We repair big gearboxes, and every ring gear we recut still gets trucked to someone else's lab for inspection. I want our own coordinate measuring machine with a built-in turntable for gears, one for each regional workshop, and we'd build 12 a year. It should measure over 2000 x 3000 x 1500 mm, and the table has to carry 3 t. Work is up to 1.6 m across and 1 m tall. The usual job is a 1.5 t ring gear with a 1 m bore, and it comes in on the overhead crane. Travel at 300 mm/s and 5 rpm on the table is plenty. A reading on a tooth flank should repeat within 5 µm.

These are workshops, not labs. The air is held at 20 °C, give or take 3, but the floor shakes when heavy machines run next door. Keep the machine inside 4 x 5 m of floor and under 30 t with the work on it. There's 7 m under the crane hook, also for putting it together. You get 6 bar shop air and 230 V. Controls and supplies can stand in cabinets alongside. It has to meet IEC 60204-1, and nothing may drop or run on if power or any other supply fails.

Our own fitters will assemble and look after these on site, so whatever wears must be reachable without taking the machine apart. Aim for €450,000 a machine, all in. At a dozen a year I don't want money sunk in special tooling, and I'd rather see the same unit used several times than a new one for every job.

---

**What the brief turns into**

The hard cases are a full table (3 t), the probe at the bottom of its stroke, and a 3 K temperature change. Cutting forces are absent, so stiffness and repeatability set the sizes.

**1. Move the probe, not the gear**

A travelling table would move about 4.4 t (table 1.4 t plus work) and, being 3 m long itself to match the range, need a base near twice its 3 m travel, which breaks the 5 m limit. A moving gantry weighs about 1.25 t. Tall legs running at floor level would add moving mass and sway, so the guides stand on pillars. The crane lowers work between them with the gantry at the back.

**2. Stone for everything that guides**

Base, pillars, guide beams, cross beam and ram are granite, so they expand alike. They are bought lapped to drawing.

- The base is 2200 x 3950 x 500 mm: 12.4 t at 2.85 kg/dm³. At 900 mm thick it would add 9.9 t and break the 30 t limit.
- Three pillars a side, 1825 mm apart, carry each guide beam. With about 6.7 kN at mid-span and E = 50 GPa, the 300 x 470 mm beam sags about 7 µm as a simple span. Two pillars would double the span and give eight times that.
- The 280 x 350 mm cross beam, 2770 mm between the guides, sags about 16 µm under the 180 kg carriage and ram. Sag that repeats goes into the error map.
- Stone takes no thread, so screws enter bonded steel bushes and tie rods clamp the large joints.

**3. Keep the shaking floor out**

Four air isolators carry the base, with three levelling valves so that it stands on three points. At 24 t each sees 59 kN. Full table and gantry forward add (38 + 19) kN m / 2.5 m / 2 = 11 kN, so about 70 kN against a rated 100 kN. If air is vented, the base settles 5 mm onto steel blocks.

**4. Float the axes**

Rolling guides would bring friction and wear into a 5 µm reading. All three linear axes run on 34 porous-graphite air pads in three sizes: 120, 80 and 50 mm.

- Only the right beam guides sideways, with sprung pads against rigid ones, 700 mm apart. The left beam has lifting pads only, so the two need not be perfectly parallel.
- Each pad tilts on a 10 mm ball at the end of a fine-threaded stud, which also squares the axes.
- The pads get a regulated 5 bar, because the full 6 bar would leave nothing for losses in the filters. By estimate the two on top of the cross beam are pressed hardest: 1766 N / 2 + 250 N from a spring = 1130 N on 4300 mm², or 0.26 N/mm². That is about half of the 0.5 N/mm² supplied.
- The ram is 110 mm square and 2060 mm long, guided by side pads 433 mm apart.

**5. One drive, used four times**

Linear motors need magnet tracks along every axis, and screws push sideways on a floating carriage. The cost aim and the wish for repeated units favour a friction drive: two on Y, one each on X and Z.

- Force: 0.64 N m x 5 / 10 mm = 320 N. At 300 mm/s the motor turns at about 1430 rpm, against 3000 rpm rated.
- Grip: a 490 N spring works through a 104 : 24 lever and pinches the bar with 2120 N. At a friction of 0.15 that holds about 320 N.
- Need: stopping the gantry from full speed in 100 mm takes 1250 kg x 0.45 m/s² = 560 N, against 640 N from two drives.
- Bearings: the overhung pinch puts 2120 x (1 + 19.5/31) = 3450 N on the lower one, so that is a cylindrical roller bearing with C = 23.8 kN.

The 6 x 25.4 mm steel bars expand more than stone. A 3 K rise costs 3 x 5.5e-6 x 210,000 x 152 = about 530 N of tension. With the drive's 320 N that makes 850 N, so the beam bars are drawn to 1000 N. On the ram the same 530 N, 68 mm behind its axis, would bow it by about 27 µm. There the lower clamp floats on springs at a steady 250 N, with a stop after 0.1 mm so that the braked ram hangs from the bar.

**6. A ram that cannot fall**

An air cylinder balances the ram: 1206 mm² x 0.5 N/mm² = 603 N. The Z motor therefore only moves it. A 2000 N spring-applied brake grips the bar and is held open by the balance line itself, so it closes if that line fails. A hose-burst valve sits in the cylinder's port.

**7. A table without backlash**

A worm drive adds backlash and tooth error to the table's motion. A hydrostatic bearing and a direct torque motor add neither.

- About 4 t rests on the twelve upper 18 x 90 mm pockets: 39,000 / 19,440 = 2.0 N/mm², so they need about 20 bar more than the twelve lower ones, from a 40 bar feed.
- A 3 t ring and the faceplate give about 1500 kg m². At 500 N m the table reaches 5 rpm in 1.6 s; at the 900 N m peak it stops in 0.9 s.
- Two read heads sit opposite each other on the angle scale.
- Two spring-applied brakes stand on the base and press up against the faceplate's rim. Under the bearing they could be reached only by taking the table apart. At an assumed friction of 0.35 they hold 2 x 2500 N x 0.35 x 0.6 m = 1050 N m. Released, they stand 0.3 mm clear, so the rim must never sag that far.
- Housing and faceplate are grey iron. The faceplate has a rib under each of its eight T-slots. Three stops fit the usual 1 m bore, and eight rests are ground as a set.

The stylus swings level and works from the right, because the table brings every tooth there. The ram reaches 1130 mm from the table's axis. Less the 202 mm stylus arm, that leaves room for gears of about 1.8 m.

**8. Lines and stops**

Cables and air climb a duct on the right middle pillar and cross to gantry and carriage in two energy chains. The table's lines drop through the base. In an emergency stop the drives brake first, then lose power, and every brake closes by spring. A 5 l receiver keeps the pads afloat meanwhile.

**Making it, twelve a year**

- Carriage plates: milled from 6061 aluminium. Mating plates are screwed up, squared and reamed together for dowels.
- Rollers and traction bars: 100Cr6, hardened and ground.
- Housing and faceplate: sand-cast with draft, stress-relieved, milled and ground. Two patterns are the main special tooling.
- Covers: laser-cut, folded and powder-coated sheet, with no dies of their own.
- Servos, table bearing, torque motor, scales, probe and bellows: bought.

**Assembly and service**

1. Set out the isolators, lower the base, bolt on the pillars.
2. Build the table upwards: housing with stator, then bearing with rotor down two guide pins, encoder, faceplate. Slide the brakes in under its rim with their linings drawn back.
3. Set the guide beams, then the Y carriages.
4. Build the X carriage round the cross beam, add ram and tower, and crane the whole onto the risers.
5. Float the pads on a temporary air line, set the studs, square the axes.
6. Fit hoods, covers and bellows, then the probe, the cable duct and the air unit, and map the errors.

Hatches and a tower door open onto belts, motors and boards. The hood halves slide off sideways. Backing out one plug opens a drive in place. A table brake closes when its hose comes off, so it is to be ordered with a release screw that draws its lining back against the springs. With that screw tightened, its hose off and two screws out, it slides out sideways on its stand. The release screw is backed out again before the table runs.

**Check against the brief**

- Range 2000 x 3000 x 1500 mm: met as travel. Above the faceplate 1160 mm of height remains, and a level stylus must stay out of the top 50 mm of Z. The oil box behind the table stands inside the volume and has to be fenced off in the controller.
- Work 1.6 m across, 1 m tall: met, with room for about 1.8 m across and, above the 6 mm rests, 1154 mm of height.
- 3 t on the table: bearing and isolators carry it when it sits centrally; an off-centre load and the faceplate's sag have to be worked out before release, then tested.
- 300 mm/s and 5 rpm: met by calculation. Stopping Y in 100 mm hangs on the assumed friction of 0.15, which is to be tested; under 0.13 the drives need a stronger pinch spring. Y has only 45 mm past its limit switch, so the controller must slow it near the ends.
- 5 µm repeatability: to be tested. This is the weakest point: fully down, the tip hangs 1.84 m below the lower side pads, so 1 µm of film change there becomes about 5 µm. How far the films change has to be worked out before release; if it is too much, the side pads must stand further apart than 433 mm.
- 20 ± 3 °C: bar tension holds if the bars are drawn at 20 °C; the effect on readings is to be tested. A 1.6 m steel gear grows about 55 µm in 3 K, and the model has temperature sensors only on the stone, so one for the work must be added.
- Shaking floor: to be tested, once the floor's frequencies are measured and compared with the isolators' own.
- 4 x 5 m: met, 3.37 x 4.28 m.
- 30 t: met by estimate, just under 23 t with the usual gear and about 24 t with 3 t.
- 7 m hook: met. The machine is 4.58 m high, and its tower cover rises to about 6.3 m when lifted off.
- 230 V: met for the drives. The table's motor takes 6 A at 230 V, and the four servos run on 48 V from the cabinet. The oil pump isn't in the model yet and must be chosen to suit.
- 6 bar: enough for the isolators (about 4.2 bar at 70 kN), the balance cylinder (5 bar) and the air pads (5 bar), with 1 bar left for losses in the filters. The pads' film at 5 bar is to be tested, first on top of the cross beam, and any pad whose film proves too thin has to grow.
- IEC 60204-1 and safe failure: designed in, to be tested.
- Wearing parts within reach: met for belts, motors and the table's brakes, missed for the ram's brake, which sits between main plate and cross beam. Before release it must move to where a fitter can reach it without taking the machine apart. With the ram fully down, only 84 mm of its bar stand above the carriage's top plate, and the drive fills them; with the ram fully up, no bar is left below the beam. So it has to be worked out whether ram and tower grow, or the brake grips something else, such as the balance cylinder's rod. The model doesn't have this change yet. A worn drive roller means lifting its whole drive out. The balance cylinder is 1640 mm long, but only about 1520 mm is free under the tower head with the ram down, so a way out through the ram's bore has to be found for changing its seals. Three pad studs are hidden by beam and ram, and are set on the bench.
- €450,000: not costed; prices for stone, castings and bought units have to be obtained first. The shared drive, folded covers and plates milled from stock serve it.

design.py (build123d, millimetres) builds the pieces and their assembly, and ends with product, the parts list, where each made piece names the folder of its shop programs. Its other words: bodies: what moves as one, the first standing still; joins: how the copies of a body hold; joints: a tree, each at 0 in the pose drawn; after: joints that move first; lifts_off: kept on by its weight, or free to be pulled out; stops: copies that meet at the end of a range; couples: gears, screws, belts and cables; springs: their two ends; cables: drawn only; order: each copy with the way it comes from, and how far; show: about six seconds of the product at work; slings: cloth or cord fast to two bodies; carries: the load of its use; yearly: how many are made in a year; spec: the ratings, loads, sizes and flows of such a product; drives: what moves each axis; tools: tool points with their payload; tolerances: datums, sizes and fits that matter, by piece. Part 1 of 6:

FILE: design.py
"""Gantry coordinate and gear measuring machine, 2000 x 3000 x 1500 mm, with a hydrostatic rotary table."""
import functools
import math
from typing import NamedTuple

from build123d import *


UP, DOWN, RIGHT, LEFT, BACK, FRONT = (0, 0, 1), (0, 0, -1), (1, 0, 0), (-1, 0, 0), (0, 1, 0), (0, -1, 0)
BOTH = (-1, 1)
CUT = Mode.SUBTRACT


class Screws(NamedTuple):
    """A row of like screws. at: points on the joint face; way: where the heads look; grip: from head to joint face; sunk: the counterbore's depth."""
    size: float
    length: float
    grip: float
    way: tuple
    at: list
    sunk: float = 0
    kind: str = "Screw"

    def moved(self, place):
        return self._replace(way=turned(place, self.way), at=[point(place, p) for p in self.at])


def point(place, p):
    return tuple(round(v, 4) for v in (place * Pos(*p)).position)


def turned(place, way):
    return tuple(round(v, 8) for v in (place * Pos(*way)).position - place.position)


def facing(at, way, x=None):
    return Plane(origin=at, z_dir=way, x_dir=x).location


def polar(radius, angle, z=0):
    return (radius * math.cos(math.radians(angle)), radius * math.sin(math.radians(angle)), z)


def circle_of(radius, count, z, start=0):
    return [polar(radius, start + 360 * k / count, z) for k in range(count)]


def dowels(plate, way, at):
    """A row of dowels, driven in through a plate that thick."""
    return Screws(DOWEL, DOWEL_LONG, plate, way, at, kind="Dowel")


# ---------------------------------------------------------------- sizes: stock and standards
SHEET, HEAVY_SHEET, LASER_PLATE, LONG_BEND = 1.52, 3.04, 12.7, 3
PLATE, THIN_PLATE = 24, 18
PITCH = {3: 0.5, 4: 0.7, 5: 0.8, 6: 1, 8: 1.25, 10: 1.5, 12: 1.75, 16: 2, 20: 2.5}
CLEARANCE = {2.9: 3.4, 3: 3.4, 4: 4.5, 4.2: 4.8, 5: 5.5, 6: 6.6, 8: 9, 10: 11, 12: 13.5, 16: 17.5, 20: 22}
HEAD = {3: 5.5, 4: 7, 5: 8.5, 6: 10, 8: 13, 10: 16, 12: 18, 16: 24, 20: 30}
KEY = {3: 2.5, 4: 3, 5: 4, 6: 5, 8: 6, 10: 8, 12: 10, 16: 14, 20: 17}
NUT_ROOM, WASHER = 28, {16: (17, 40, 6), 20: (21, 44, 8)}  # a tie rod stands this far out of the stone; bore, diameter and thickness of its DIN 7349 washer
BUSH, ANCHOR_BUSH = {4: (8, 12), 5: (8, 18), 6: (10, 22), 8: (15, 25), 20: (32, 50)}, {16: (28, 100), 20: (36, 120)}  # diameter and length of the bushes in the stone
DOWEL_BUSH, BOND = (12, 16), 0.2  # DIN 179 A 8; a bush has that much play for its epoxy, and lies as far under the lapped face
DOWEL, DOWEL_LONG, DOWEL_IN, DOWEL_FIT = 8, 30, 12, 0.02  # ISO 2338: that much tight in one piece, and as free in the other
DRILL_POINT = 0.3  # height of a 118 degree point, in diameters
TEAL, LIGHT, STONE, GREEN, IRON_GREY = "#3a9fab paint", "#d3d4da paint", "#4d4f55 paint", "#4d6b1e paint", "#868b94 paint"

# ---------------------------------------------------------------- sizes: axes and pose
X_TRAVEL, Y_TRAVEL, Z_TRAVEL, OVERTRAVEL = 2000, 3000, 1500, 3
Y_RUN_OUT = 45  # past its limit switch the gantry brakes over this length before it meets the dampers
X_END, Y_END = X_TRAVEL / 2 + OVERTRAVEL, Y_TRAVEL / 2 + Y_RUN_OUT
X_MIDDLE = 35  # the X travel is centred on the cross beam
GANTRY_Y, RAM_X, RAM_Y, RAM_Z = 35, -55, -320, 1940
Z_UP = 515 + OVERTRAVEL
Z_DOWN = Z_TRAVEL + 2 * OVERTRAVEL - Z_UP

# ---------------------------------------------------------------- sizes: air pads, z = 0 on the granite
AIR_FILM, PAD_HEIGHT, GAP = 0.01, 20, 30
OVER_GUIDE = GAP + PLATE
Y_PAD, X_PAD, Z_PAD = 120, 80, 50
PAD_BACK, PAD_RECESS = {Y_PAD: 28, X_PAD: PAD_HEIGHT, Z_PAD: PAD_HEIGHT}, 26  # the big pad is thicker, and its stud reaches into a recess
PAD_RIM, GRAPHITE, PAD_PORT_Z, PAD_PORT_DEPTH = 3, 5, 13, 7
GROOVE, GROOVE_DEEP, GROOVE_EDGE, GROOVE_PITCH = 3.2, 1.5, 12.5, 15
GROOVES = {d: [d / 2 - GROOVE_EDGE - GROOVE_PITCH * k for k in range(count)] for d, count in ((Y_PAD, 3), (X_PAD, 2), (Z_PAD, 1))}
SPOT_FACE, TUBE_STOP = 0.5, 5  # a fitting's gasket lies on the spot face; its tube is pushed in to the stop
SEAT, SEAT_HIGH = 16, 8
KEEPER, KEEPER_LONG, KEEPER_HOLE, KEEPER_SINK, KEEPER_DROP = 4, 20, 5.5, 9, 1.5  # it stands loose in the plate, keeps the pad from turning, and lets it drop only that far
KEEPERS = {d: (0, y, PAD_BACK[d]) for d, y in ((Y_PAD, 25), (X_PAD, 18), (Z_PAD, 18))}
BALL, BALL_SEAT = 10, 10.2
BALL_TO_APEX = BALL / 2 / math.sin(math.radians(59))
STUD, STUD_PITCH, STUD_FROM, STUD_TO = 16, 1.5, 22, 66
CONE_DEEP = PAD_HEIGHT + BALL_TO_APEX - DRILL_POINT * BALL_SEAT - STUD_FROM
DISCS_FROM, DISCS_TO, DISCS_BORE = 24.27, 31, 5.2
SIDE_STUD, SIDE_STUD_TO, SIDE_STUD_FLATS, SIDE_STUD_HEAD = 24, 68, 17, 8  # behind the gantry's sprung side pads
PLUNGER_BORE, PLUNGER_TO, SIDE_DISCS = 41 / 64 * IN, 32, (8.2, 16, 17.3)  # the last: bore, diameter and fitted height of their stack

# ---------------------------------------------------------------- sizes: friction drive, bar along y, z = 0 on its carriage plate
BAR_THICK, BAR_HIGH = 6, 25.4
CLAMP_LONG, CLAMP_WIDE, CLAMP_HIGH, CLAMP_SLOT, CLAMP_PIN = 60, 20, 25, 17, 8
DRAW_GAP, DRAW_WALL, DRAW_FOOT, DRAW_LONG, DRAW_STACKS = 2, 11, 7, 46, 2
DRAW_SCREW = Screws(5, 20, DRAW_GAP + DRAW_WALL, BACK, [(0, CLAMP_LONG, CLAMP_HIGH / 2)])
DRAW_DISCS, DRAW_PLAY = DRAW_STACKS * (DISCS_TO - DISCS_FROM), 0.1  # the ram's bar: length of its springs, and how far its lower clamp floats
DRAW_STOP_HIGH, DRAW_STOP_SLOT, DRAW_STOP_WEB = 10.5, 10.4, 6.5
SPRUNG_DRAW_SCREW = DRAW_SCREW._replace(length=40, grip=DRAW_SCREW.grip + DRAW_DISCS + DRAW_STOP_WEB)
DRAW_BLOCK_SCREWS = Screws(5, 16, DRAW_FOOT - 3, UP, [(0, CLAMP_LONG + y, 0) for y in (21, 39)], 3, "Button screw")
ROLLER, SHAFT, BEARING_OD, BALL_BEARING, ROLLER_BEARING = 20, 17, 40, 12, 16  # widths of the 6203 and the NJ 2203
TYRE, TYRE_BORE, TYRE_WIDE = 35, 15, 19  # NUTR 15
PINCH = 0.02  # the spring flattens each roller against the bar by this much
ROLLER_X, PINCH_X = (BAR_THICK + ROLLER) / 2 - PINCH, PINCH - (BAR_THICK + TYRE) / 2
DRIVE_FLANGE, DRIVE_WINDOWS = (-68, 68, -58, 130), [(-40, 44, -46, 101), (-90, -20, 59, 101)]  # in the second the plug backs out until the spring is free
BOSS, BOSS_OFF = 52, 3  # its thick side takes the pinch
JOURNAL, PIVOT, PIVOT_Y, LEVER_PLAY, LEVER_LIFT = SHAFT + 0.01, 15, -24, 0.1, 1  # the lever lifts by that many degrees
DRIVE_TOP, DRIVE_BOTTOM, PINCH_Z = 18, -27, -48
LEVER_HIGH = -DRIVE_BOTTOM - LEVER_PLAY
SPRING_Y, SPRING_Z, SPRING_FROM, SPRING_LONG, SPRING_FREE, SPRING_OD, SPRING_WIRE = 80, -14, -52, 28, 38, 18, 3
PLUG, PLUG_LONG, PLUG_FLATS, PLUG_HEAD, ROLLER_END = 20, 16, 13, 8, -50
PLUG_STEM, PLUG_STEM_LONG, PLUG_POST = 11, 26.05, 22
PINCH_UNDERCUTS = [(TYRE_BORE / 2 - 0.2, PINCH_Z, PINCH_Z + 1.3), (4.8, DRIVE_BOTTOM, DRIVE_BOTTOM + 1.3)]  # radius, from, to
BELT_PITCH, BIG_TEETH, SMALL_TEETH, BELT_CENTRES, BELT_WIDE = 5, 70, 14, 94.25, 9  # HTD 420-5M-9
TEETH_FROM, TEETH_TO, HUB_TOP, SET_SCREW_Z = 22, 33, 45, 39
BRIDGE_UNDER, MOTOR_Z, MOTOR_SHAFT, MOTOR_PILOT, MOTOR_LONG = 46, 54, 8, 40, 140
FLAT = 0.5
DRIVE_SCREWS = Screws(6, 30, DRIVE_TOP, UP, [(60, -50, 0), (60, 52, 0), (-50, 118, 0)])
DRIVE_DOWELS = dowels(DRIVE_TOP, UP, [(-56, s * 44, 0) for s in BOTH])
BRIDGE_FOOT, BRIDGE_SLIDE, BRIDGE_WASHER = 10, 3, 1.6  # it slides that far each way in its slots
BRIDGE_SCREWS = Screws(6, 25, BRIDGE_FOOT + BRIDGE_WASHER, UP, [(ROLLER_X + s * 47.5, BELT_CENTRES, DRIVE_TOP) for s in BOTH])
MOTOR_SCREWS = Screws(5, 16, 8, UP, circle_of(35, 4, MOTOR_Z, 45)).moved(Pos(ROLLER_X, BELT_CENTRES))
CLAMP_SCREWS = Screws(5, 25, 15, UP, [(0, y, 0) for y in (27, 43)], sunk=10)
SWITCH_AT = (-115, 160)  # limit switches ride over the steel bar, and open as they run off its end
BAR_IN = CLAMP_SLOT - 1
SCALE_WIDE, SCALE_THICK, SCALE_SPARE = 8, 0.2, 60
HEAD_SCREWS = Screws(4, 30, PLATE, UP, [(0, s * 12, GAP) for s in BOTH])
BUFFER, BUFFER_LONG = 16, 15
DAMPER, DAMPER_OUT, DAMPER_Z = {"X": 14, "Y": 20}, {"X": 25, "Y": 40}, {"X": 34, "Y": 40}
STOP_HIGH, STOP_HALF, STOP_THICK = {"X": 44, "Y": 54}, {"X": 31, "Y": 37}, 36
STOP_SCREWS = {a: Screws(8, STOP_HIGH[a] + 6, STOP_HIGH[a] - 9, UP, [(s * (STOP_HALF[a] - 12), STOP_THICK / 2, 0) for s in BOTH], sunk=9) for a in "XY"}
BOARD, BOARD_THICK, BOARD_HOLES, BOARD_LIFT = (100, 60), 1.6, [(s * 45, t * 25) for s in BOTH for t in BOTH], 8
BOARD_SCREWS = Screws(3, 6, BOARD_THICK, UP, [(x, y, BOARD_LIFT) for x, y in BOARD_HOLES])
PLUGS = {"trunk": (0, 21), "head 1": (-36, 7), "head 2": (-12, 7), "encoder 1": (12, 7), "encoder 2": (36, 7), "limit 1": (-34, -23), "limit 2": (-22, -23), "limit 3": (-10, -23), "limit 4": (2, -23),
         "sensor": (14, -23), "brake": (25, -23), "balance": (35, -23), "probe": (30, -6)}  # keyed sockets of the junction board
TRUNK_POSTS = 63.5  # jack posts of the trunk's D-sub, shell C
PENDANT_PLUGS = {"cord": (22, -22), "joystick": (-22, -22), "keypad": (0, 22), "stop": (-38, 0)}
PLUG_HIGH = BOARD_LIFT + BOARD_THICK + 7
MANIFOLD, MANIFOLD_PORTS = (30, 80, 18), [(-4, y, 18) for y in (-24, -12, 0, 12, 24)]
MANIFOLD_INLET = (-4, -MANIFOLD[1] / 2, 7.5)
MANIFOLD_SCREWS = Screws(5, 30, MANIFOLD[2], UP, [(9, s * 32, 0) for s in BOTH])
TUBE_HOLE, HOSE_HOLE = 16, 24

# ---------------------------------------------------------------- sizes: base and pillars
BASE_WIDE, BASE_LONG, BASE_UNDER, BASE_TOP = 2200, 3950, 140, 640
REBATE_WIDE, REBATE_DEEP = 15, 45
PILLAR_INNER, PILLAR_DEEP, PILLAR_FOOT, PILLAR_TOP, PILLAR_PITCH = 1250, 300, 160, 1720, 1825
PILLAR_WIDE = {-1: 240, 1: 290}
PILLAR_YS = (-PILLAR_PITCH, 0, PILLAR_PITCH)
LEDGE = PILLAR_INNER - BASE_WIDE / 2
PILLARS = {s: [Pos(s * BASE_WIDE / 2, y, 0) * Rot(0, 0, 90 - s * 90) for y in PILLAR_YS] for s in BOTH}
PILLAR_SCREWS = {s: Screws(20, LEDGE + PILLAR_WIDE[s] + 2, LEDGE + PILLAR_WIDE[s] - 38, RIGHT, [(0, y, z) for y in (-65, 65) for z in (260, 520)], 38, "Tie rod") for s in BOTH}
AIR_SPRING, AIR_SPRING_X, AIR_SPRING_Y, VALVE_Y = 500, 780, 1250, 1600
AIR_SPRINGS = [Pos(s * AIR_SPRING_X, t * AIR_SPRING_Y) for t in BOTH for s in BOTH]
VALVES = [Pos(s * AIR_SPRING_X, t * VALVE_Y, BASE_UNDER) for s, t in ((-1, -1), (1, -1), (0, 1))]  # the rear pair shares one, so the base stands on three points
VALVE_SCREWS = Screws(6, 30, 18, DOWN, [(s * 32, 0, 0) for s in BOTH])
RECEIVER, RECEIVER_ROUND, RECEIVER_LONG = Pos(700, 600, BASE_UNDER), 110, 600
RECEIVER_SCREWS = Screws(8, 20, 5, DOWN, [(s * 70, t * 200, 0) for s in BOTH for t in BOTH])
STATIONS = {(s, k): facing((s * (PILLAR_INNER + PILLAR_WIDE[s] / 2), PILLAR_YS[k] + PILLAR_DEEP / 2, 1200), BACK, LEFT) for s, k in ((-1, 0), (-1, 2), (1, 2))}  # stop buttons behind three corner pillars
STATION, STATION_SCREWS = 68, Screws(5, 16, 4, UP, [(s * 41, 0, 0) for s in BOTH])
PLINTH_X, PLINTH_Y, PLINTH_HIGH, PLINTH_RETURN, PLINTH_CABLE_Y = 1060, 1912, 128, 30, 120
REST, REST_HIGH = 127, 135  # the base settles on them when the springs are vented
RESTS = [Pos(s * (PLINTH_X - REST / 2), t * (PLINTH_Y - REST / 2), BASE_UNDER) * Rot(0, 0, a) for s, t, a in ((1, 1, 0), (-1, 1, 90), (-1, -1, 180), (1, -1, 270), (1, 0, 0), (-1, 0, 180))]
REST_SCREW = Screws(20, 140, REST_HIGH - 25, DOWN, [(0, 0, 0)], sunk=25)
REST_HOLE, PLINTH_Z = 40, 72
PLINTH_END_SCREWS = Screws(6, 12, SHEET, BACK, [(s * (PLINTH_X - REST / 2 - REST_HOLE), 0, 0) for s in BOTH], kind="Cover screw")
PLINTH_SIDE_SCREWS = Screws(6, 12, SHEET, RIGHT, [(0, y, 0) for y in (REST_HOLE, PLINTH_Y - REST / 2 - REST_HOLE)], kind="Cover screw")
TABLE = Pos(-95, -890, BASE_TOP)
INSERT, INSERT_LONG = 24, 40
INSERT_KEYS = [(INSERT / 2 - 1, z, z + 3) for z in (-15, -30)]  # grooves for the epoxy: radius, from, to
GRID = [(x, y, BASE_TOP) for x in (-750, -250, 250, 750) for y in (1000, 1350, 1700)]  # M12 clamping inserts

# ---------------------------------------------------------------- sizes: Y guides and their covers, z = 0 on the guide's top
GUIDE_TOP, GUIDE_HALF = 2190, 2120
GUIDE_HIGH = GUIDE_TOP - PILLAR_TOP
GUIDE_WIDE = {-1: 240, 1: 300}
GUIDE = {s: Pos(s * (PILLAR_INNER + GUIDE_WIDE[s] / 2), 0, GUIDE_TOP) for s in BOTH}
GUIDE_SCREWS = Screws(16, 472, GUIDE_HIGH - 30, UP, [(s * 83, y + s * 70, -GUIDE_HIGH) for y in PILLAR_YS for s in BOTH], 30, "Tie rod")
COVER_WIDE, COVER_HIGH, COVER_LONG, ACCESS, ACCESS_Z, ACCESS_YS = 60, 155, 2078, 30, 118, (35, 1845)
END_BOX_DEEP, END_BOX_HIGH = 55, {-1: 570, 1: 650}
END_PLATE_SCREWS = Screws(8, 20, LASER_PLATE - 8.5, BACK, [(s * 70, 0, 260) for s in BOTH], sunk=8.5)
END_BOX_SCREWS = {1: [Screws(6, 12, SHEET, BACK, [(s * (GUIDE_WIDE[1] / 2 + 28), LASER_PLATE, z) for s in BOTH for z in (35, 160)], kind="Button screw")],
                  -1: [Screws(6, 12, SHEET, way, [(s * 140, LASER_PLATE / 2, z) for s in BOTH], kind="Cover screw") for way, z in ((DOWN, SHEET), (UP, END_BOX_HIGH[-1] - SHEET))]}
GUIDE_ENDS = [Rot(0, 0, a) * Pos(0, GUIDE_HALF, -GUIDE_HIGH) for a in (180, 0)]
Y_PLEATS, X_PLEATS, BELLOWS_FRAME = (48, 32), (52, 20), 2  # count and depth: cloth for the whole travel
Y_BELLOWS_FOOT = COVER_HIGH + 1 - GUIDE_HIGH

# ---------------------------------------------------------------- sizes: Y carriages, z = 0 on the guide's top
Y_CARRIAGE = {s: GUIDE[s] * Pos(0, GANTRY_Y) for s in BOTH}
Y_PLATE_HALF, Y_PLATE_WIDE = 440, {-1: 320, 1: GUIDE_WIDE[1] + 2 * OVER_GUIDE}
Y_PAD_YS, Y_SIDE_PAD_Z, Y_CHEEK_BOTTOM = (-350, -190, 80, 350), -66, -160
Y_LIFT_PADS = [facing((0, y, 0), UP, BACK) for y in Y_PAD_YS]
Y_SIDE_PADS = [facing((GUIDE_WIDE[1] / 2, y, Y_SIDE_PAD_Z), RIGHT, BACK) for y in Y_PAD_YS[::3]]
Y_CHEEK_X = (Y_PLATE_WIDE[1] - PLATE) / 2
Y_CHEEK_SCREWS = Screws(10, 45, PLATE, UP, [(Y_CHEEK_X, s * y, GAP) for s in BOTH for y in (130, 290, 350, 410)])
Y_CHEEK_DOWELS = dowels(PLATE, UP, [(Y_CHEEK_X, s * 240, GAP) for s in BOTH])
Y_DRIVE, Y_HEAD = Pos(90, 145, OVER_GUIDE), Pos(-110, 120)
Y_CLAMPS = [Pos(Y_DRIVE.position.X, Y_DRIVE.position.Y + at + s * (Y_TRAVEL / 2 - BAR_IN)) * Rot(0, 0, 90 - s * 90) for s, at in zip(BOTH, SWITCH_AT)]
Y_STOPS = [Rot(0, 0, a) * Pos(0, Y_END + Y_PLATE_HALF + DAMPER_OUT["Y"]) for a in (180, 0)]
Y_BOARD, Y_MANIFOLD, Y_TUBE = Pos(145, -30, OVER_GUIDE) * Rot(0, 0, 90), {s: Pos(s * 125, -150, OVER_GUIDE) for s in BOTH}, (0, -70)  # behind the hatches
HOOD_HALF, HOOD_CORNER, HOOD_POST, POST_ROUND = 450, 16, 210, 19.05
HOOD_TOP, HOOD_FOOT = OVER_GUIDE + HOOD_POST + SHEET, -308
HOOD_INNER = {-1: 192, 1: -222}
HOOD_TUCK = (18, 36)  # the inner wall's foot turns in by that much, over that height
HOOD_WALL, HOOD_KNEE, HOOD_SLOPE = {-1: -185, 1: 340}, 150, 80
HOOD_OUTER = {s: [(HOOD_WALL[s] - s * HOOD_SLOPE, HOOD_TOP), (HOOD_WALL[s], HOOD_KNEE), (HOOD_WALL[s], foot)] for s, foot in zip(BOTH, (HOOD_FOOT, -200))}
HOOD_SHOULDER = [(HOOD_INNER[1], HOOD_KNEE), (HOOD_INNER[1] + HOOD_SLOPE, HOOD_TOP)]  # the right hood slopes on its inner side too, where the carriage's belly comes over it
HATCH = {s: Pos(HOOD_WALL[s], 0, HOOD_KNEE) * Rot(0, 0, 90 - s * 90) for s in BOTH}  # over the knee of each hood's outer side
HATCH_HALF, HATCH_REACH, HATCH_LAP, HATCH_LEAN, CLINCH = 350, 125, 22, math.atan2(HOOD_SLOPE, HOOD_TOP - HOOD_KNEE), 5.4
HATCH_LEGS = [Rot(180, 0, 0), Rot(0, -math.degrees(HATCH_LEAN), 0)]
HATCH_SCREWS = Screws(4, 6, SHEET, RIGHT, [(0, y, HATCH_REACH - HATCH_LAP / 2) for y in (-310, 0, 310)], kind="Button screw")
HOOD_POSTS, HOOD_CABLE, CABLE_HOLE = [(-90, -300), (90, -300), (-90, 410), (90, 410), (-90, 205), (-90, 265)], (-20, 235), 60
HOOD_SEAM, HOOD_END_SEAM, SEAM = HOOD_CABLE[0], 100, 0.5  # each hood parts here in its roof and its ends, and both halves slide off sideways
HOOD_POST_SCREWS = Screws(6, 30, PLATE - 7, DOWN, [(x, y, OVER_GUIDE) for x, y in HOOD_POSTS], sunk=7)
HOOD_SCREWS = Screws(6, 12, SHEET, UP, [(x, y, OVER_GUIDE + HOOD_POST) for x, y in HOOD_POSTS[:4]], kind="Button screw")
TRAY_SCREWS = Screws(6, 12, 2 * SHEET, UP, [(x, y, OVER_GUIDE + HOOD_POST) for x, y in HOOD_POSTS[4:]], kind="Button screw")
TRAY_HALF, TRAY_WIDE, TRAY_HIGH = 1490, 120, 60
CHAIN, CHAIN_EYE, ARM_REACH, ARM_DROP, ARM_WIDE = 36, 32, 80, 110, 100
LINK_WINDOW, LINK_FLANGE, LINK_LONG = (40, 36), 10, 60  # the energy chains' end links
LINK_SCREWS = Screws(5, 12, HEAVY_SHEET, BACK, [(s * 26, 0, 0) for s in BOTH], kind="Button screw")
ARM_LINK, ANCHOR_LINK = Pos(ARM_REACH, -ARM_WIDE - HEAVY_SHEET, -ARM_DROP - CHAIN_EYE), Pos(0, -HEAVY_SHEET, CHAIN_EYE)
X_ARM_LINK = ARM_LINK * Pos(0, HEAVY_SHEET) * Rot(0, 0, 180)
ARM_SCREWS = Screws(6, 12, HEAVY_SHEET, RIGHT, [(0, y, 0) for y in (-70, -30)], kind="Button screw")
Y_ARM = Pos(Y_PLATE_WIDE[1] / 2, 0, -116)

# ---------------------------------------------------------------- sizes: cable trough and duct
TROUGH = Pos(PILLAR_INNER + GUIDE_WIDE[1] + COVER_WIDE, 0, PILLAR_TOP)
TROUGH_LONG, TROUGH_WIDE, TROUGH_STEP, TROUGH_JOG, TROUGH_HIGH, TROUGH_WALL, TROUGH_SHEET = 2000, 152, 135, 16, 255, 90, 2.66
TROUGH_RUNS = {s: Pos(0, s * TROUGH_LONG / 2) for s in BOTH}
TROUGH_SCREWS = Screws(8, 12, TROUGH_SHEET, RIGHT, [(0, y, 70) for y in (-850, 0, 850)], kind="Button screw")
TROUGH_SPACERS = Screws(8, 14, 0, RIGHT, TROUGH_SCREWS.at).moved(Pos(-COVER_WIDE, 0))  # they pass the cover and stand on the granite
TROUGH_CABLE = (55, -50)
DUCT = Pos(PILLAR_INNER + PILLAR_WIDE[1], 0, 170)
DUCT_WIDE, DUCT_DEEP, DUCT_HIGH, DUCT_FLANGE, CHUTE_HIGH = 240, 68, 1548, 28, 110
DUCT_SCREWS = Screws(6, 12, SHEET, RIGHT, [(0, s * (DUCT_WIDE / 2 + 15), z) for s in BOTH for z in (100, 1300)], kind="Cover screw")
SOCKETS = [facing((DUCT_DEEP / 2, DUCT_WIDE / 2, z), BACK, UP) for z in (190, 330, 470, 610)]  # motors, gantry, carriage, frame
DUCT_MOUTH = (DUCT_DEEP, TROUGH_CABLE[1], DUCT_HIGH - 46)
DUCT_WAYS = [(DUCT_DEEP / 2, -DUCT_WIDE / 2, 50), *[(DUCT_DEEP / 2, DUCT_WIDE / 2 - SHEET, z) for z in (730, 910)]]  # leads and tubes enter its sides here
SOCKET_CUTOUT = (86, 35)  # Han 16 B bulkhead housing
SOCKET_SCREWS = Screws(4.2, 9.5, 4, UP, [(s * 51.5, s * 16, 0) for s in BOTH], kind="Tapping screw")
PILLAR_MIDDLE = PILLAR_INNER + PILLAR_WIDE[1] / 2
AIR_UNIT, REGULATOR = (facing((PILLAR_MIDDLE, PILLAR_DEEP / 2, z), BACK, LEFT) for z in (900, 1080))
REGULATOR_SCREWS = Screws(5, 16, 5, UP, [(s * 62, 0, 0) for s in BOTH])
AIR_UNIT_SCREWS = Screws(6, 12, 3, UP, [(s * 52, 42, 0) for s in BOTH], kind="Button screw")
HOLDER, SADDLE = (facing((PILLAR_MIDDLE + 8, -BASE_LONG / 2, z), FRONT, RIGHT) for z in (1220, 957))
HOLDER_WIDE, HOLDER_HIGH, SADDLE_R, SADDLE_DRUM, SADDLE_DEEP = 66, 218, 81, 50, 45
HOLDER_SCREWS = Screws(6, 12, SHEET, UP, [(0, y, 0) for y in (50, 190)], kind="Button screw")
SADDLE_SCREWS = Screws(6, 12, 4, UP, [(s * 22, 16, 0) for s in BOTH], kind="Button screw")

# ---------------------------------------------------------------- sizes: cross beam and X carriage, origin on the ram's axis, level with the beam's underside
BEAM_UNDER, BEAM_DEEP, BEAM_HIGH, BEAM_ENDS = 2470, 280, 350, [X_MIDDLE + s * 1625 for s in BOTH]
RAM, RAM_LONG, RAM_BORE = 110, 2060, 60
CARRIAGE, BEAM = Pos(RAM_X, RAM_Y, BEAM_UNDER), Pos(0, RAM_Y, BEAM_UNDER)
Z_INNER = RAM / 2 + GAP
Z_OUTER, MAIN_BACK = Z_INNER + THIN_PLATE, Z_INNER + PLATE
BEAM_FRONT = MAIN_BACK + GAP
BEAM_BACK, BEAM_MIDDLE = BEAM_FRONT + BEAM_DEEP, BEAM_FRONT + BEAM_DEEP / 2
X_HALF, X_TOP, X_BACK = 230, BEAM_HIGH + OVER_GUIDE, BEAM_BACK + OVER_GUIDE
X_OUTLINE = [(130, -OVER_GUIDE), (160, 10), (X_HALF, 30)]  # lower corners of the upright plates, clear of the hoods
RISER_THICK, RISER_HIGH = 36, BEAM_UNDER - GUIDE_TOP - OVER_GUIDE
RISERS = [Pos(s * 58, RAM_Y + BEAM_MIDDLE - GANTRY_Y, OVER_GUIDE) * Rot(0, 0, 90 - s * 90) for s in BOTH]
RISER_SCREWS = Screws(10, 30, PLATE - 11, DOWN, [(0, s * 100, 0) for s in BOTH], sunk=11)
RISER_DOWELS, BEAM_DOWEL = dowels(PLATE, DOWN, [(0, s * 60, 0) for s in BOTH]), dowels(0, DOWN, [(0, 50, RISER_HIGH)])
BEAM_SCREWS = Screws(16, 352, BEAM_HIGH - 30, UP, [(0, s * 100, RISER_HIGH) for s in BOTH], 30, "Tie rod")
X_PAD_SPOTS = [(0, 300), (-165, 50), (165, 50)]  # the ram's overhang rests on the upper rear and the lower front pads; the others are sprung
X_FRONT_PADS = [facing((x, BEAM_FRONT, z), FRONT, RIGHT) for x, z in X_PAD_SPOTS]
X_REAR_PADS = [facing((x, BEAM_BACK, z), BACK, RIGHT) for x, z in X_PAD_SPOTS]
X_LANE = 225
X_TOP_PADS = [facing((s * 160, X_LANE, BEAM_HIGH), UP, RIGHT) for s in BOTH]
X_BOTTOM_PADS = [facing((s * 65, X_LANE, 0), DOWN, BACK) for s in BOTH]
X_DRIVE, X_HEAD = facing((-30, 372, X_TOP), UP, FRONT), facing((-150, 165, BEAM_HIGH), UP, FRONT)
X_CLAMPS = [Pos(X_MIDDLE + X_DRIVE.position.X + at + s * (X_TRAVEL / 2 - BAR_IN), X_DRIVE.position.Y, BEAM_HIGH) * Rot(0, 0, -s * 90) for s, at in zip(BOTH, SWITCH_AT)]
X_STOPS = [Pos(X_MIDDLE + s * (X_END + X_HALF + DAMPER_OUT["X"]), BEAM_MIDDLE, BEAM_HIGH) * Rot(0, 0, -s * 90) for s in BOTH]
X_BOARD, X_MANIFOLD, X_TUBE = Pos(-60, 250, X_TOP), Pos(60, 250, X_TOP), (18, X_LANE)
TOP_SCREWS = Screws(8, 40, PLATE, FRONT, [(x, MAIN_BACK, X_TOP - PLATE / 2) for x in (-200, -130, 130, 200)])
REAR_SCREWS = Screws(8, 40, PLATE, UP, [(x, X_BACK - PLATE / 2, X_TOP - PLATE) for x in (-200, -110, 110, 200)])
BOTTOM_SCREWS = [Screws(8, 40, PLATE, way, [(s * 68, y, -GAP - PLATE / 2) for s in BOTH]) for way, y in ((FRONT, MAIN_BACK), (BACK, X_BACK - PLATE))]
TOP_DOWELS = dowels(PLATE, FRONT, [(s * 165, MAIN_BACK, X_TOP - PLATE / 2) for s in BOTH])
REAR_DOWELS = dowels(PLATE, UP, [(s * 165, X_BACK - PLATE / 2, X_TOP - PLATE) for s in BOTH])
BOTTOM_DOWELS = [dowels(PLATE, row.way, [(x / 2, y, z) for x, y, z in row.at]) for row in BOTTOM_SCREWS]
BEAM_END_SCREWS = Screws(6, 12, SHEET, RIGHT, [(0, s * 90, z) for s in BOTH for z in (60, 290)], kind="Cover screw")
BEAM_END_PLACES = [Pos(x, BEAM_MIDDLE) * Rot(0, 0, a) for x, a in zip(BEAM_ENDS, (180, 0))]
X_BELLOWS_WIDE, X_BELLOWS_TOP = 330, 420
RAIL_LONG, RAIL_LEDGE, RAIL_LIP, RAIL_TAB = (BEAM_ENDS[1] - BEAM_ENDS[0]) / 2 - 1, 28, 9, (32, 40)  # the X bellows slide in these rails
RAIL_SCREWS = Screws(6, 12, SHEET, DOWN, [(-20, y, 0) for y in (-750, 0, 750)], kind="Button screw")
RAILS = [Pos(X_MIDDLE + s * (RAIL_LONG + 1) / 2, BEAM_MIDDLE + t * BEAM_DEEP / 2) * Rot(0, 0, t * 90) for t in BOTH for s in BOTH]

# ---------------------------------------------------------------- sizes: ram guide, tower and covers, in the carriage's frame
Z_TIERS, Z_FRONT_TIERS, Z_REAR_TIERS = (22, 455), (38, 455), (28, 355)  # the large rigid front pads guide the ram; the rear ones, between bar and scale, only preload it
Z_SIDE_PADS = [facing((RAM / 2, s * 28, z), RIGHT, UP) for s in BOTH for z in Z_TIERS]
Z_REAR_PADS = [facing((0, RAM / 2, z), BACK, UP) for z in Z_REAR_TIERS]
Z_FRONT_PADS = [facing((0, -RAM / 2, z), FRONT, UP) for z in Z_FRONT_TIERS]
Z_LANE, BRAKE_Z = 40, 190
Z_DRIVE, Z_BRAKE = facing((-Z_LANE, MAIN_BACK, 464), BACK, LEFT), facing((-Z_LANE, MAIN_BACK, BRAKE_Z), BACK, LEFT)
Z_HEAD = facing((Z_LANE, RAM / 2, 160), BACK, LEFT)
BRAKE = (44, 100)
BRAKE_SCREWS = Screws(6, 30, 14, UP, [(0, s * 62, 0) for s in BOTH])
RAM_PLACE = Pos(RAM_X, RAM_Y, RAM_Z)
CAP_UNDER = RAM_Z + RAM_LONG - BEAM_UNDER
CHEEK_TOP, TOWER_HEAD = CAP_UNDER - Z_DOWN - BUFFER_LONG, CAP_UNDER + THIN_PLATE + Z_UP + BUFFER_LONG
CHEEK_X = Z_INNER + THIN_PLATE / 2
Z_CLAMPS = [facing((-Z_LANE, RAM / 2, 130), BACK, RIGHT), facing((-Z_LANE, RAM / 2, RAM_LONG - CLAMP_LONG + 6), BACK, LEFT)]
Z_SWITCHES = [facing((62, MAIN_BACK, CHEEK_TOP + BUFFER_LONG + OVERTRAVEL), BACK), facing((-Z_LANE, MAIN_BACK, 99), BACK)]  # the first senses the ram's cap
CHEEK_SCREWS = Screws(8, 30, PLATE - 9, BACK, [(s * CHEEK_X, Z_INNER, z) for s in BOTH for z in (-10, 170, 340, 470)], sunk=9)
FRONT_SCREWS = Screws(8, 30, THIN_PLATE, FRONT, [(x, -y, z) for x, y, z in CHEEK_SCREWS.at])
CHEEK_DOWELS = dowels(PLATE, BACK, [(s * CHEEK_X, Z_INNER, z) for s in BOTH for z in (50, 420)])
FRONT_DOWELS = dowels(THIN_PLATE, FRONT, [(x, -y, z) for x, y, z in CHEEK_DOWELS.at])
CAP_SCREWS = Screws(6, 30, THIN_PLATE - 7, UP, circle_of(42, 4, RAM_LONG), sunk=7)
CYLINDER, CYLINDER_LONG, CYLINDER_NOSE, ROD = 45, 1640, 24, 8
CAP_SLOT = [polar(r, 25)[:2] for r in (26, 68)]  # the probe's lead and its plug come up through it
ADAPTER = 12
ADAPTER_SCREWS = Screws(5, 16, ADAPTER - 6, DOWN, circle_of(60, 4, 0, 45), sunk=6)
PROBE_HEAD_SCREWS = Screws(3, 10, 4, DOWN, circle_of(36, 4, -ADAPTER))  # 80 mm quill flange of the indexing head
HEAD_END, NECK, PROBE_END, TIP = -132, 20, -250, -304
HEAD_B, HEAD_A, KNUCKLE_R, KNUCKLE_WIDE, KNUCKLE_AXLE = -58, -102, 21.5, 25.6, 10  # heights of the probe head's two joints
POST, POST_X, POST_FROM, BRACE_Z = 25.4, 60, 190, 640
POSTS = [Pos(s * POST_X, y, 0) * Rot(0, 0, a) for y, a in ((-Z_OUTER, 180), (X_BACK, 0)) for s in BOTH]
POST_SCREWS = Screws(8, 40, POST, BACK, [(0, 0, z) for z in (220, 340)])
BRACE_SCREW = Screws(6, 40, POST, BACK, [(0, 0, 0)])
POST_TOP_SCREW = Screws(8, 30, PLATE - 9, UP, [(0, POST / 2, 0)], sunk=9)
WEB_FOOT, WEB_TOP = BRACE_Z + 20, TOWER_HEAD - 10  # a sheet ties each pair of posts
WEB_SCREWS = Screws(6, 12, SHEET, BACK, [(0, POST, WEB_FOOT + 15 + 455 * k) for k in range(4)], kind="Button screw")
WEBS = [Pos(0, y) * Rot(0, 0, a) for y, a in ((-Z_OUTER, 180), (X_BACK, 0))]
STAY, STAY_LEAN, STAY_FOOT = (15.875, 25.4), 20, BRACE_Z + LASER_PLATE / 2  # and a diagonal stay each side
STAY_HIGH, STAYS = TOWER_HEAD - STAY_FOOT, [Pos(s * 115.5, -80, STAY_FOOT) for s in BOTH]
STAY_RUN = STAY_HIGH * math.tan(math.radians(STAY_LEAN))
STAY_SCREWS = [Screws(6, 25, LASER_PLATE, DOWN, [(0, 0, 0)]), Screws(6, 30, PLATE - 7, UP, [(0, STAY_RUN, STAY_HIGH)], sunk=7)]
HEAD_FORK, HEAD_WINDOW = 10, 30  # the balance rod's end block lies on a fork that thick, which opens into the head's window
ROD_PORT, BALANCE_VALVE = (0, 22, HEAD_FORK + 6.5), 88  # the valve is that long, and is screwed straight into the port
LOOP_X, LOOP_YS, LOOP_FOOT = 85, (135, 255), 1000  # the leads to the ram hang in this loop
CAP_CLIP, HEAD_CLIP = Pos(LOOP_X, 66, RAM_LONG + THIN_PLATE), facing((LOOP_X, 300, TOWER_HEAD), DOWN, RIGHT)
SPACER = 45
TOWER_HALF, TOWER_FRONT, TOWER_BACK, TOWER_FOOT = 127, -140, 510, 480
TOWER_TOP = TOWER_HEAD + PLATE
DOOR_X, DOOR_Y, DOOR_FOOT = SHEET - TOWER_HALF, TOWER_BACK - SHEET, 492  # the tower's left side and back come off as one
DOOR_SIDE_SCREWS = Screws(6, 12, SHEET, LEFT, [(DOOR_X, y, 0) for y in (-40, 400)], kind="Button screw")
DOOR_BACK_SCREW = Screws(6, 12, SHEET, BACK, [(0, DOOR_Y, 0)], kind="Button screw")
DOOR_SCREWS = [row.moved(Pos(0, 0, z)) for row, z in ((DOOR_SIDE_SCREWS, BRACE_Z), (DOOR_SIDE_SCREWS, TOWER_HEAD + PLATE / 2), (DOOR_BACK_SCREW, TOWER_HEAD + PLATE / 2))]
COVER_FOOT_SCREWS = DOOR_SIDE_SCREWS._replace(way=RIGHT, at=[(-x, y, z) for x, y, z in DOOR_SIDE_SCREWS.at])
TOWER_FLANGE, HEAD_CORNER, SEAM_ZS = 25, 32, [560 + 480 * k for k in range(4)]  # the door laps on two flanges of the cover, which pass the head's cut corners
SEAM_SCREWS = [Screws(4, 6, SHEET, way, [(x, y, z) for z in SEAM_ZS], kind="Button screw") for way, x, y in ((LEFT, DOOR_X, TOWER_FRONT + 15), (BACK, TOWER_HALF - 15, DOOR_Y))]
LID_SCREWS = Screws(6, 12, SHEET, UP, [(s * 100, y, PLATE) for s in BOTH for y in (-70, 440)], kind="Button screw")
BAND_HALF, BAND_FRONT, BAND_TOP, BAND_CABLE_Z = 142, -150, 490, 448
BAND_BACK, BAND_UNDER = X_BACK + SPACER + SHEET, -OVER_GUIDE - SPACER - SHEET
WING_ROOT, WING_HALF, WING_CORNER, WING_FOOT, WING_KNEE, WING_EAVES = BAND_HALF + 2, X_HALF + SPACER + SHEET, 40, -8, 135, 424
WING_LEAN = math.atan2(WING_HALF - WING_ROOT, WING_KNEE - BAND_UNDER)  # facet and belly lie in one plane, which rises from the band's foot to the knee
BELLY_HALF = WING_ROOT + (WING_FOOT - BAND_UNDER) * math.tan(WING_LEAN)
WING_NOTCH = [(RAIL_LEDGE + 3, WING_FOOT), (RAIL_LEDGE + 3, RAIL_LIP + 3), (6, RAIL_LIP + 3), (6, BEAM_HIGH + STOP_HIGH["X"] + 4)]  # round beam and rails: out from the beam's face, and z
BELLY_SPACERS = Screws(6, 10, 0, DOWN, [(s * 90, y, -OVER_GUIDE) for s in BOTH for y in (160, 400)])
REAR_SPACERS = Screws(6, 10, 0, BACK, [(x, X_BACK, 338) for x in (-20, 20)])
WING_SPACERS = {s: Screws(6, 10, 0, (s, 0, 0), [(s * X_HALF, y, z) for y in (MAIN_BACK - PLATE / 2, X_BACK - PLATE / 2) for z in (100, 340)]) for s in BOTH}
X_ARM = Pos(-50, BAND_BACK, REAR_SPACERS.at[0][2]) * Rot(0, 0, 90)
SENSORS = {"Y": facing((PILLAR_MIDDLE, 230, PILLAR_TOP), DOWN, RIGHT), "X": facing((GUIDE[1].position.X, RAM_Y + BEAM_MIDDLE, BEAM_UNDER), DOWN, LEFT),
           "Z": RAM_PLACE * facing((RAM / 2, 27, RAM_LONG - 16), RIGHT, BACK)}
SENSOR_SCREW = Screws(4, 12, 6, UP, [(0, -6, 0)])

# ---------------------------------------------------------------- sizes: rotary table, z = 0 on the base
HOUSING_R, HOUSING_HIGH, HOUSING_FLOOR, HOUSING_BORE, MOTOR_SEAT_R, MOTOR_SEAT_Z = 490, 88, 26, 70, 282, 36
DAM, BEARING_SEAT, HOUSING_RIM, DRAFT = (284, 297), (345, 400), 464, 3
PILOT, PILOT_PLAY = 3, 0.1  # a lip centres stator and column
BEARING_BORE, BEARING_FLANGE = 250, (196, 140, 166)  # bore, underside and top of the flange that carries the hub
TABLE_PIN, GUIDE_PIN_LONG, FACE_PIN_LONG, TABLE_PIN_IN = 16, 120, 50, 25  # the long ones guide the bearing down before the rotor enters the stator
PIN_SLOT = 3  # the second pin of a pair has that much room toward the first
DRUM_R, DRUM_TOP, HOUSING_DRAFT, HOUSING_STOCK = 481, 174, 1.2, 6  # radii and widths are those at the mould's parting, which lies by the stock under the foot
FLANK_FLARE, FLANK_RAMP, FLANK_TOP = 4, (-220, 150), 150  # the foot's straight flanks open by that angle; between these y its ledge rises to that height
HOUSING_BACK, FLANK_WALL, FLANK_FORK = 500, 22, 150  # behind that y the flanks stand clear of the drum as two walls
RIB_WIDE, RIBS = 36, {214: 498, 326: 548}  # cast ribs for the front bolts: angle and outer radius
RIB_SCREWS = Screws(12, 180, 154, UP, [polar(r - 22, angle) for angle, r in RIBS.items()], sunk=DRUM_TOP - 154)
CORNER_SCREWS = Screws(12, 50, HOUSING_FLOOR - 2, UP, [(s * 400, 450, 0) for s in BOTH], sunk=2)
HOUSING_SCREWS = Screws(12, 60, MOTOR_SEAT_Z, UP, circle_of(262, 4, 0))
STATOR, ROTOR, STATOR_TOP, ROTOR_Z = (195.5, 242.5), (165, 194.5), 126, (46, 116)
COLUMN, COLUMN_TOP, HUB_BORE, HUB_R, HUB_FLANGE, HUB_FACE = (102, 132), 138, 138, 193, 222, 178
RING_BORE, RING_R, HUB_PLAY = 125, 152, 0.025  # the angle scale lies in the ring's bore
FACE_UNDER, FACE_TOP, FACE_DECK, FACE_BORE, FACE_STEP, STEP_R = 180, 350, 55, 192, 8, 595
BORE_DEEP = 14
FACE_R, SKIRT_FOOT = 620, 180  # the iron ends inside a sheet rim
SKIRT_FLATS, SKIRT_CORNER, SKIRT_TURN, SKIRT_SEAM = 1300, 200, 279, 110  # the rim is an octagon with rolled corners; its seams lie that far off the middle of the flats at that angle
T_SLOTS, T_SLOT_FROM, T_SLOT = 8, 240, (22, 38, 22, 38)  # DIN 650 size 22: neck, width, lip, depth
T_POCKET = 40  # the nuts drop in at the slots' inner ends
STATOR_SCREWS = Screws(8, 40, MOTOR_SEAT_Z - 10, DOWN, circle_of(225, 6, MOTOR_SEAT_Z, 15), sunk=10)
COLUMN_SCREWS = STATOR_SCREWS._replace(at=circle_of(117, 3, MOTOR_SEAT_Z, 30))
OUTER_RING_SCREWS = Screws(12, 90, 68, UP, circle_of(373, 8, HOUSING_HIGH), sunk=14)
ROTOR_SCREWS = Screws(8, 70, HUB_FACE - ROTOR_Z[1] - 9, UP, circle_of(180, 4, ROTOR_Z[1]), sunk=9)
FACE_SCREWS = Screws(12, 180, FACE_TOP - FACE_UNDER - 14, UP, circle_of(276, 8, FACE_UNDER, 22.5), sunk=14)
GUIDE_PINS, FACE_PINS = circle_of(373, 2, HOUSING_HIGH, 22.5), circle_of(276, 2, FACE_UNDER, 10)
LIFTING = Screws(16, 27, 0, UP, circle_of(177, 4, FACE_TOP - BORE_DEEP, 45))  # for DIN 580 eye bolts
HUB_SCREWS = Screws(8, 30, HUB_FACE - BEARING_FLANGE[2], UP, circle_of(211, 8, BEARING_FLANGE[2], 22.5))
RING_SCREWS = Screws(4, 12, 6, UP, circle_of(145, 6, BEARING_FLANGE[2], 15))
ANGLE_HEAD_SCREWS = Screws(4, 30, 22, UP, [(113, s * 10, COLUMN_TOP) for s in BOTH])
TABLE_BRAKES = [Rot(0, 0, a) * Pos(600, 0) for a in (0, 180)]  # under the faceplate's rim, within reach from the base's long sides
BRAKE_STAND, BRAKE_FOOT, BRAKE_HOSE = FACE_UNDER - 56, 25, 45  # heights of the stand and its foot; the hose comes up that far outside
TABLE_BRAKE_SCREWS = Screws(6, 30, 14, UP, [(0, s * 36, BRAKE_STAND) for s in BOTH])
BRAKE_STAND_SCREWS = Screws(12, 50, BRAKE_FOOT, UP, [(0, s * 68, 0) for s in BOTH])
RIM_SCREWS = Screws(6, 12, SHEET, UP, circle_of(607, 8, FACE_TOP - FACE_STEP, 22.5), kind="Cover screw")
GLAND, COUPLING, LINE_HOLE, BRAKE_HOLE = 25, 24, 45, 24  # the lines leave through the foot, the brakes' hoses beside it, and all through holes in the base
LINES = {"motor": (262, 110), "feed": (437, 66), "inner drain": (321, 130), "outer drain": (437, 130)}  # radius and angle
TABLE_EARTH, LUG = facing((87, 0, MOTOR_SEAT_Z), UP, polar(1, 135)), 1
EARTH_SCREW = Screws(6, 12, LUG, UP, [(0, 0, 0)], kind="Button screw")
GEAR_MODULE, GEAR_TEETH, GEAR_WIDE, GEAR_BORE, GEAR_HUB_R, GEAR_HUB_HIGH = 14, 106, 130, 500, 560, 225
STOP_R, STOP_ANGLES = 30, (0, 135, 225)
WORK_REST, WORK_RESTS = (200, 50.8, 6), [Rot(0, 0, 11 + 360 * k / T_SLOTS) * Pos(575, 0, FACE_TOP) for k in range(T_SLOTS)]
WORK_STOP_SCREW = Screws(20, 70, 35, UP, [(GEAR_BORE - STOP_R, 0, FACE_TOP)])

# ---------------------------------------------------------------- sizes: the table's supply box and the hand control
BOX = Pos(355, 540, BASE_TOP)
BOX_HALF, BOX_PLATE_HALF, BOX_PLATE, BOX_TOP, BOX_LID = 140, 195, 38.1, 615, 60
BOX_PLATE_SCREWS = Screws(12, 50, BOX_PLATE - 13, UP, [(s * 170, 0, 0) for s in BOTH], sunk=13)
BOX_SCREWS = Screws(6, 12, SHEET, UP, [(x, -BOX_HALF - 14, BOX_PLATE) for x in (10, 115)], kind="Button screw")
BOX_LID_SCREWS = Screws(4.2, 9.5, SHEET, FRONT, [(s * 45, -BOX_HALF, BOX_TOP - 32) for s in BOTH], kind="Tapping screw")
BOX_WAY, BOX_WAY_ROUND = (0, -85, 0), 60  # its lines come up through base and plate
PANEL = Pos(0, PLINTH_Y, PLINTH_Z)  # the table's lines end in the plinth's rear face, each straight behind its start
PANEL_PORTS = {name: facing((x, SHEET, z), BACK, RIGHT) for name, x, z in (*((name, point(TABLE, polar(*LINES[name]))[0], -22) for name in ("motor", "inner drain", "outer drain")),
                                                                          ("feed", BOX.position.X + 18, 23), ("earth", TABLE.position.X, -22))}
OIL_PORTS = [PANEL_PORTS[name] for name in ("feed", "inner drain", "outer drain")]
OIL_BLOCK_SCREWS = Screws(8, 30, 15, UP, [(s * 75, 0, BOX_PLATE) for s in BOTH])
PENDANT = Pos(978, -1815, BASE_TOP)
PENDANT_WIDE, PENDANT_LONG, PENDANT_HIGH, PENDANT_WALL, PENDANT_FOOT = 160, 240, 54, 3, 3
PENDANT_FLOOR = PENDANT_FOOT + SHEET
STOP_BUTTON_AT, JOYSTICK_AT, KEYPAD_AT, PENDANT_CORD = (-36, -72), (42, 10), (-36, 40), (60, 25)
PENDANT_BOARD = Pos(-36, 45, PENDANT_FOOT) * Rot(0, 0, 90)
PANEL_BUSH = 22  # IEC 60947 panel hole
PENDANT_SCREWS = Screws(2.9, 9.5, SHEET, DOWN, [(s * 72, t * 112, PENDANT_FLOOR) for s in BOTH for t in BOTH], kind="Tapping screw")


# ---------------------------------------------------------------- features
PIECES, HOLES, THREADS = {}, [], []

def piece(name, **entry):
    """Lists a piece in the product, with the holes and threads that its function gives it."""
    def listed(function):
        @functools.cache
        def make():
            HOLES.clear()
            THREADS.clear()
            part = function()
            make.holes = list(HOLES)
            if THREADS:
                entry["threads"] = list(THREADS)
            if "density" in entry:
                entry["grams"] = round(part.volume * entry.pop("density") / 1000)
            return part
        make.name, make.entry, PIECES[name] = name, entry, entry
        return make
    return listed


def made(name, material, finish):
    return piece(name, folder=name.lower().replace(" ", "_"), material=material, finish=finish)


def bought(name, what, material, finish, grams=None, **more):
    return piece(name, bought=what, material=material, finish=finish, **({"grams": grams} if grams else {}), **more)


def granite(name, what):
    return bought(name, f"lapped granite {what}, to size from the stone works", "granite", STONE, density=2.85)


def block(x0, x1, y0, y1, z0, z1, mode=Mode.ADD, r=0, about=Axis.Z):
    """A box between its faces; r rounds the edges along one axis."""
    (x0, x1), (y0, y1), (z0, z1) = sorted((x0, x1)), sorted((y0, y1)), sorted((z0, z1))
    box = Solid.make_box(x1 - x0, y1 - y0, z1 - z0, Plane((x0, y0, z0)))
    add(box.fillet(r, box.edges().filter_by(about)) if r else box, mode=mode)


def prism(plane, outline, depth, r=0, mode=Mode.ADD):
    with BuildSketch(plane) as sketch:
        Polygon(*outline, align=None)
        if r:
            fillet(sketch.vertices(), r)
    extrude(sketch.sketch, depth, dir=plane.z_dir, mode=mode)


def turn(profile, mode=Mode.ADD):
    """Revolves (radius, z) corners about z."""
    with BuildSketch(Plane.XZ) as sketch:
        Polygon(*profile, align=None)
    revolve(sketch.sketch, Axis.Z, mode=mode)


def ring(r0, r1, z0, z1, edge=0):
    """The profile of a ring or disc with chamfered outer edges."""
    return [(r0, z0), (r1 - edge, z0), (r1, z0 + edge), (r1, z1 - edge), (r1 - edge, z1), (r0, z1)] if edge else [(r0, z0), (r1, z0), (r1, z1), (r0, z1)]


def rod(at, way, d, length, mode=Mode.ADD):
    with Locations(facing(at, way)):
        Cylinder(d / 2, length, align=(Align.CENTER, Align.CENTER, Align.MIN), mode=mode)


def hexagon(flats, z0, z1, mode=Mode.ADD):
    prism(Plane.XY.offset(z0), [polar(flats / math.sqrt(3), 60 * k)[:2] for k in range(6)], z1 - z0, mode=mode)


def symmetric(half):
    return half + [(-x, y) for x, y in reversed(half)]


def drill(spots, along, d, depth, kind="through", **more):
    """Holes that enter at spots. kind: through, blind (with the drill's point), flat, reamed or seat."""
    with Locations(*[facing(at, along) for at in spots]):
        Cylinder(d / 2, depth, align=(Align.CENTER, Align.CENTER, Align.MIN), mode=CUT)
        if kind == "blind":
            with Locations((0, 0, depth)):
                Cone(d / 2, 0, DRILL_POINT * d, align=(Align.CENTER, Align.CENTER, Align.MIN), mode=CUT)
        if kind == "seat":  # lead-in
            Cone(d / 2 + 0.5, d / 2, 0.5, align=(Align.CENTER, Align.CENTER, Align.MIN), mode=CUT)
    HOLES.extend(dict(at=tuple(at), along=tuple(along), d=d, depth=depth, kind=kind, **more) for at in spots)


def thread(at, along, d, length, pitch=None, male=True):
    THREADS.append({"male": male, "d": d, "pitch": pitch or PITCH[d], "from": list(at), "to": list(Vector(at) + Vector(along) * length)})


def tapped(spots, along, d, length, pitch=None, through=False):
    pitch = pitch or PITCH[d]
    drill(spots, along, round(d - pitch, 1), length + (0 if through else 2 * pitch), "through" if through else "blind", tap=d, pitch=pitch, tap_depth=length)
    with Locations(*[facing(at, along) for at in spots]):
        Cylinder(d / 2, length, align=(Align.CENTER, Align.CENTER, Align.MIN), mode=CUT)
    for at in spots:
        thread(at, along, d, length, pitch, male=False)


def ream(spots, along, d, depth, through=False):
    drill(spots, along, d, depth, "reamed" if through else "blind", reamed=True)


def tap(*rows, through=0):
    """The threads and holes that rows of screws and dowels go into; through: the wall's thickness, if they pass it."""
    for row in rows:
        if row.kind == "Tapping screw":
            drill(row.at, -Vector(row.way), round(0.78 * row.size, 1), through or row.length)
        elif row.kind == "Dowel":
            ream(row.at, -Vector(row.way), DOWEL + DOWEL_FIT, through or DOWEL_IN + 2, bool(through))
        else:
            tapped(row.at, -Vector(row.way), row.size, through or math.ceil(row.length - row.grip + 2 * PITCH[row.size]), through=bool(through))


def counterbore(size):
    return math.ceil(HEAD[size] * 1.08)


def clear(*rows):
    """The clearance holes and counterbores of rows of screws."""
    for row in rows:
        mouths = [Vector(p) + Vector(row.way) * (row.grip + row.sunk) for p in row.at]
        if row.kind == "Dowel":
            ream(mouths, -Vector(row.way), DOWEL - DOWEL_FIT, row.grip, through=True)
        else:
            drill(mouths, -Vector(row.way), CLEARANCE[row.size], row.grip + row.sunk)
        if row.sunk:
            drill(mouths, -Vector(row.way), 2 * row.size + 10 if row.kind == "Tie rod" else counterbore(row.size), row.sunk, "flat")


def bush_sizes(row):
    return DOWEL_BUSH if row.kind == "Dowel" else (ANCHOR_BUSH if row.kind == "Tie rod" else BUSH)[row.size]


def bush_holes(rows):
    """Stone takes no thread: it is core-drilled for a bonded bush at each screw."""
    for row in rows:
        d, long = bush_sizes(row)
        drill(row.at, -Vector(row.way), d + BOND, long + BOND, "flat")


def each(row, places):
    return [row.moved(place) for place in places]


def on_spacers(row, grip=SHEET, kind="Button screw"):
    """The screws in the free ends of a row of spacers."""
    return Screws(6, 12, grip, row.way, [tuple(Vector(p) + Vector(row.way) * SPACER) for p in row.at], kind=kind)


def stud_holes(pads, size, plate=PLATE, stud=STUD):
    x, y, back = KEEPERS[size]
    for pad in pads:
        tapped([point(pad, (0, 0, GAP + plate))], turned(pad, DOWN), stud, plate, STUD_PITCH, through=True)
        drill([point(pad, (x, y, GAP + plate))], turned(pad, DOWN), KEEPER_HOLE, plate)
        drill([point(pad, (x, y, GAP + plate))], turned(pad, DOWN), KEEPER_SINK, GAP + plate + KEEPER_DROP - back - KEEPER_LONG, "flat")


def switch_holes(places):
    for place in places:
        tapped([point(place, (0, 0, 0))], turned(place, DOWN), 12, PLATE, 1, through=True)


def switches_of(drive):
    return [drive * Pos(0, y) for y in SWITCH_AT]


def drive_seat(place):
    with Locations(place):
        for window in DRIVE_WINDOWS:
            block(*window, -PLATE, 0, CUT, r=9)
    tap(DRIVE_SCREWS.moved(place))
    tap(DRIVE_DOWELS.moved(place), through=PLATE)
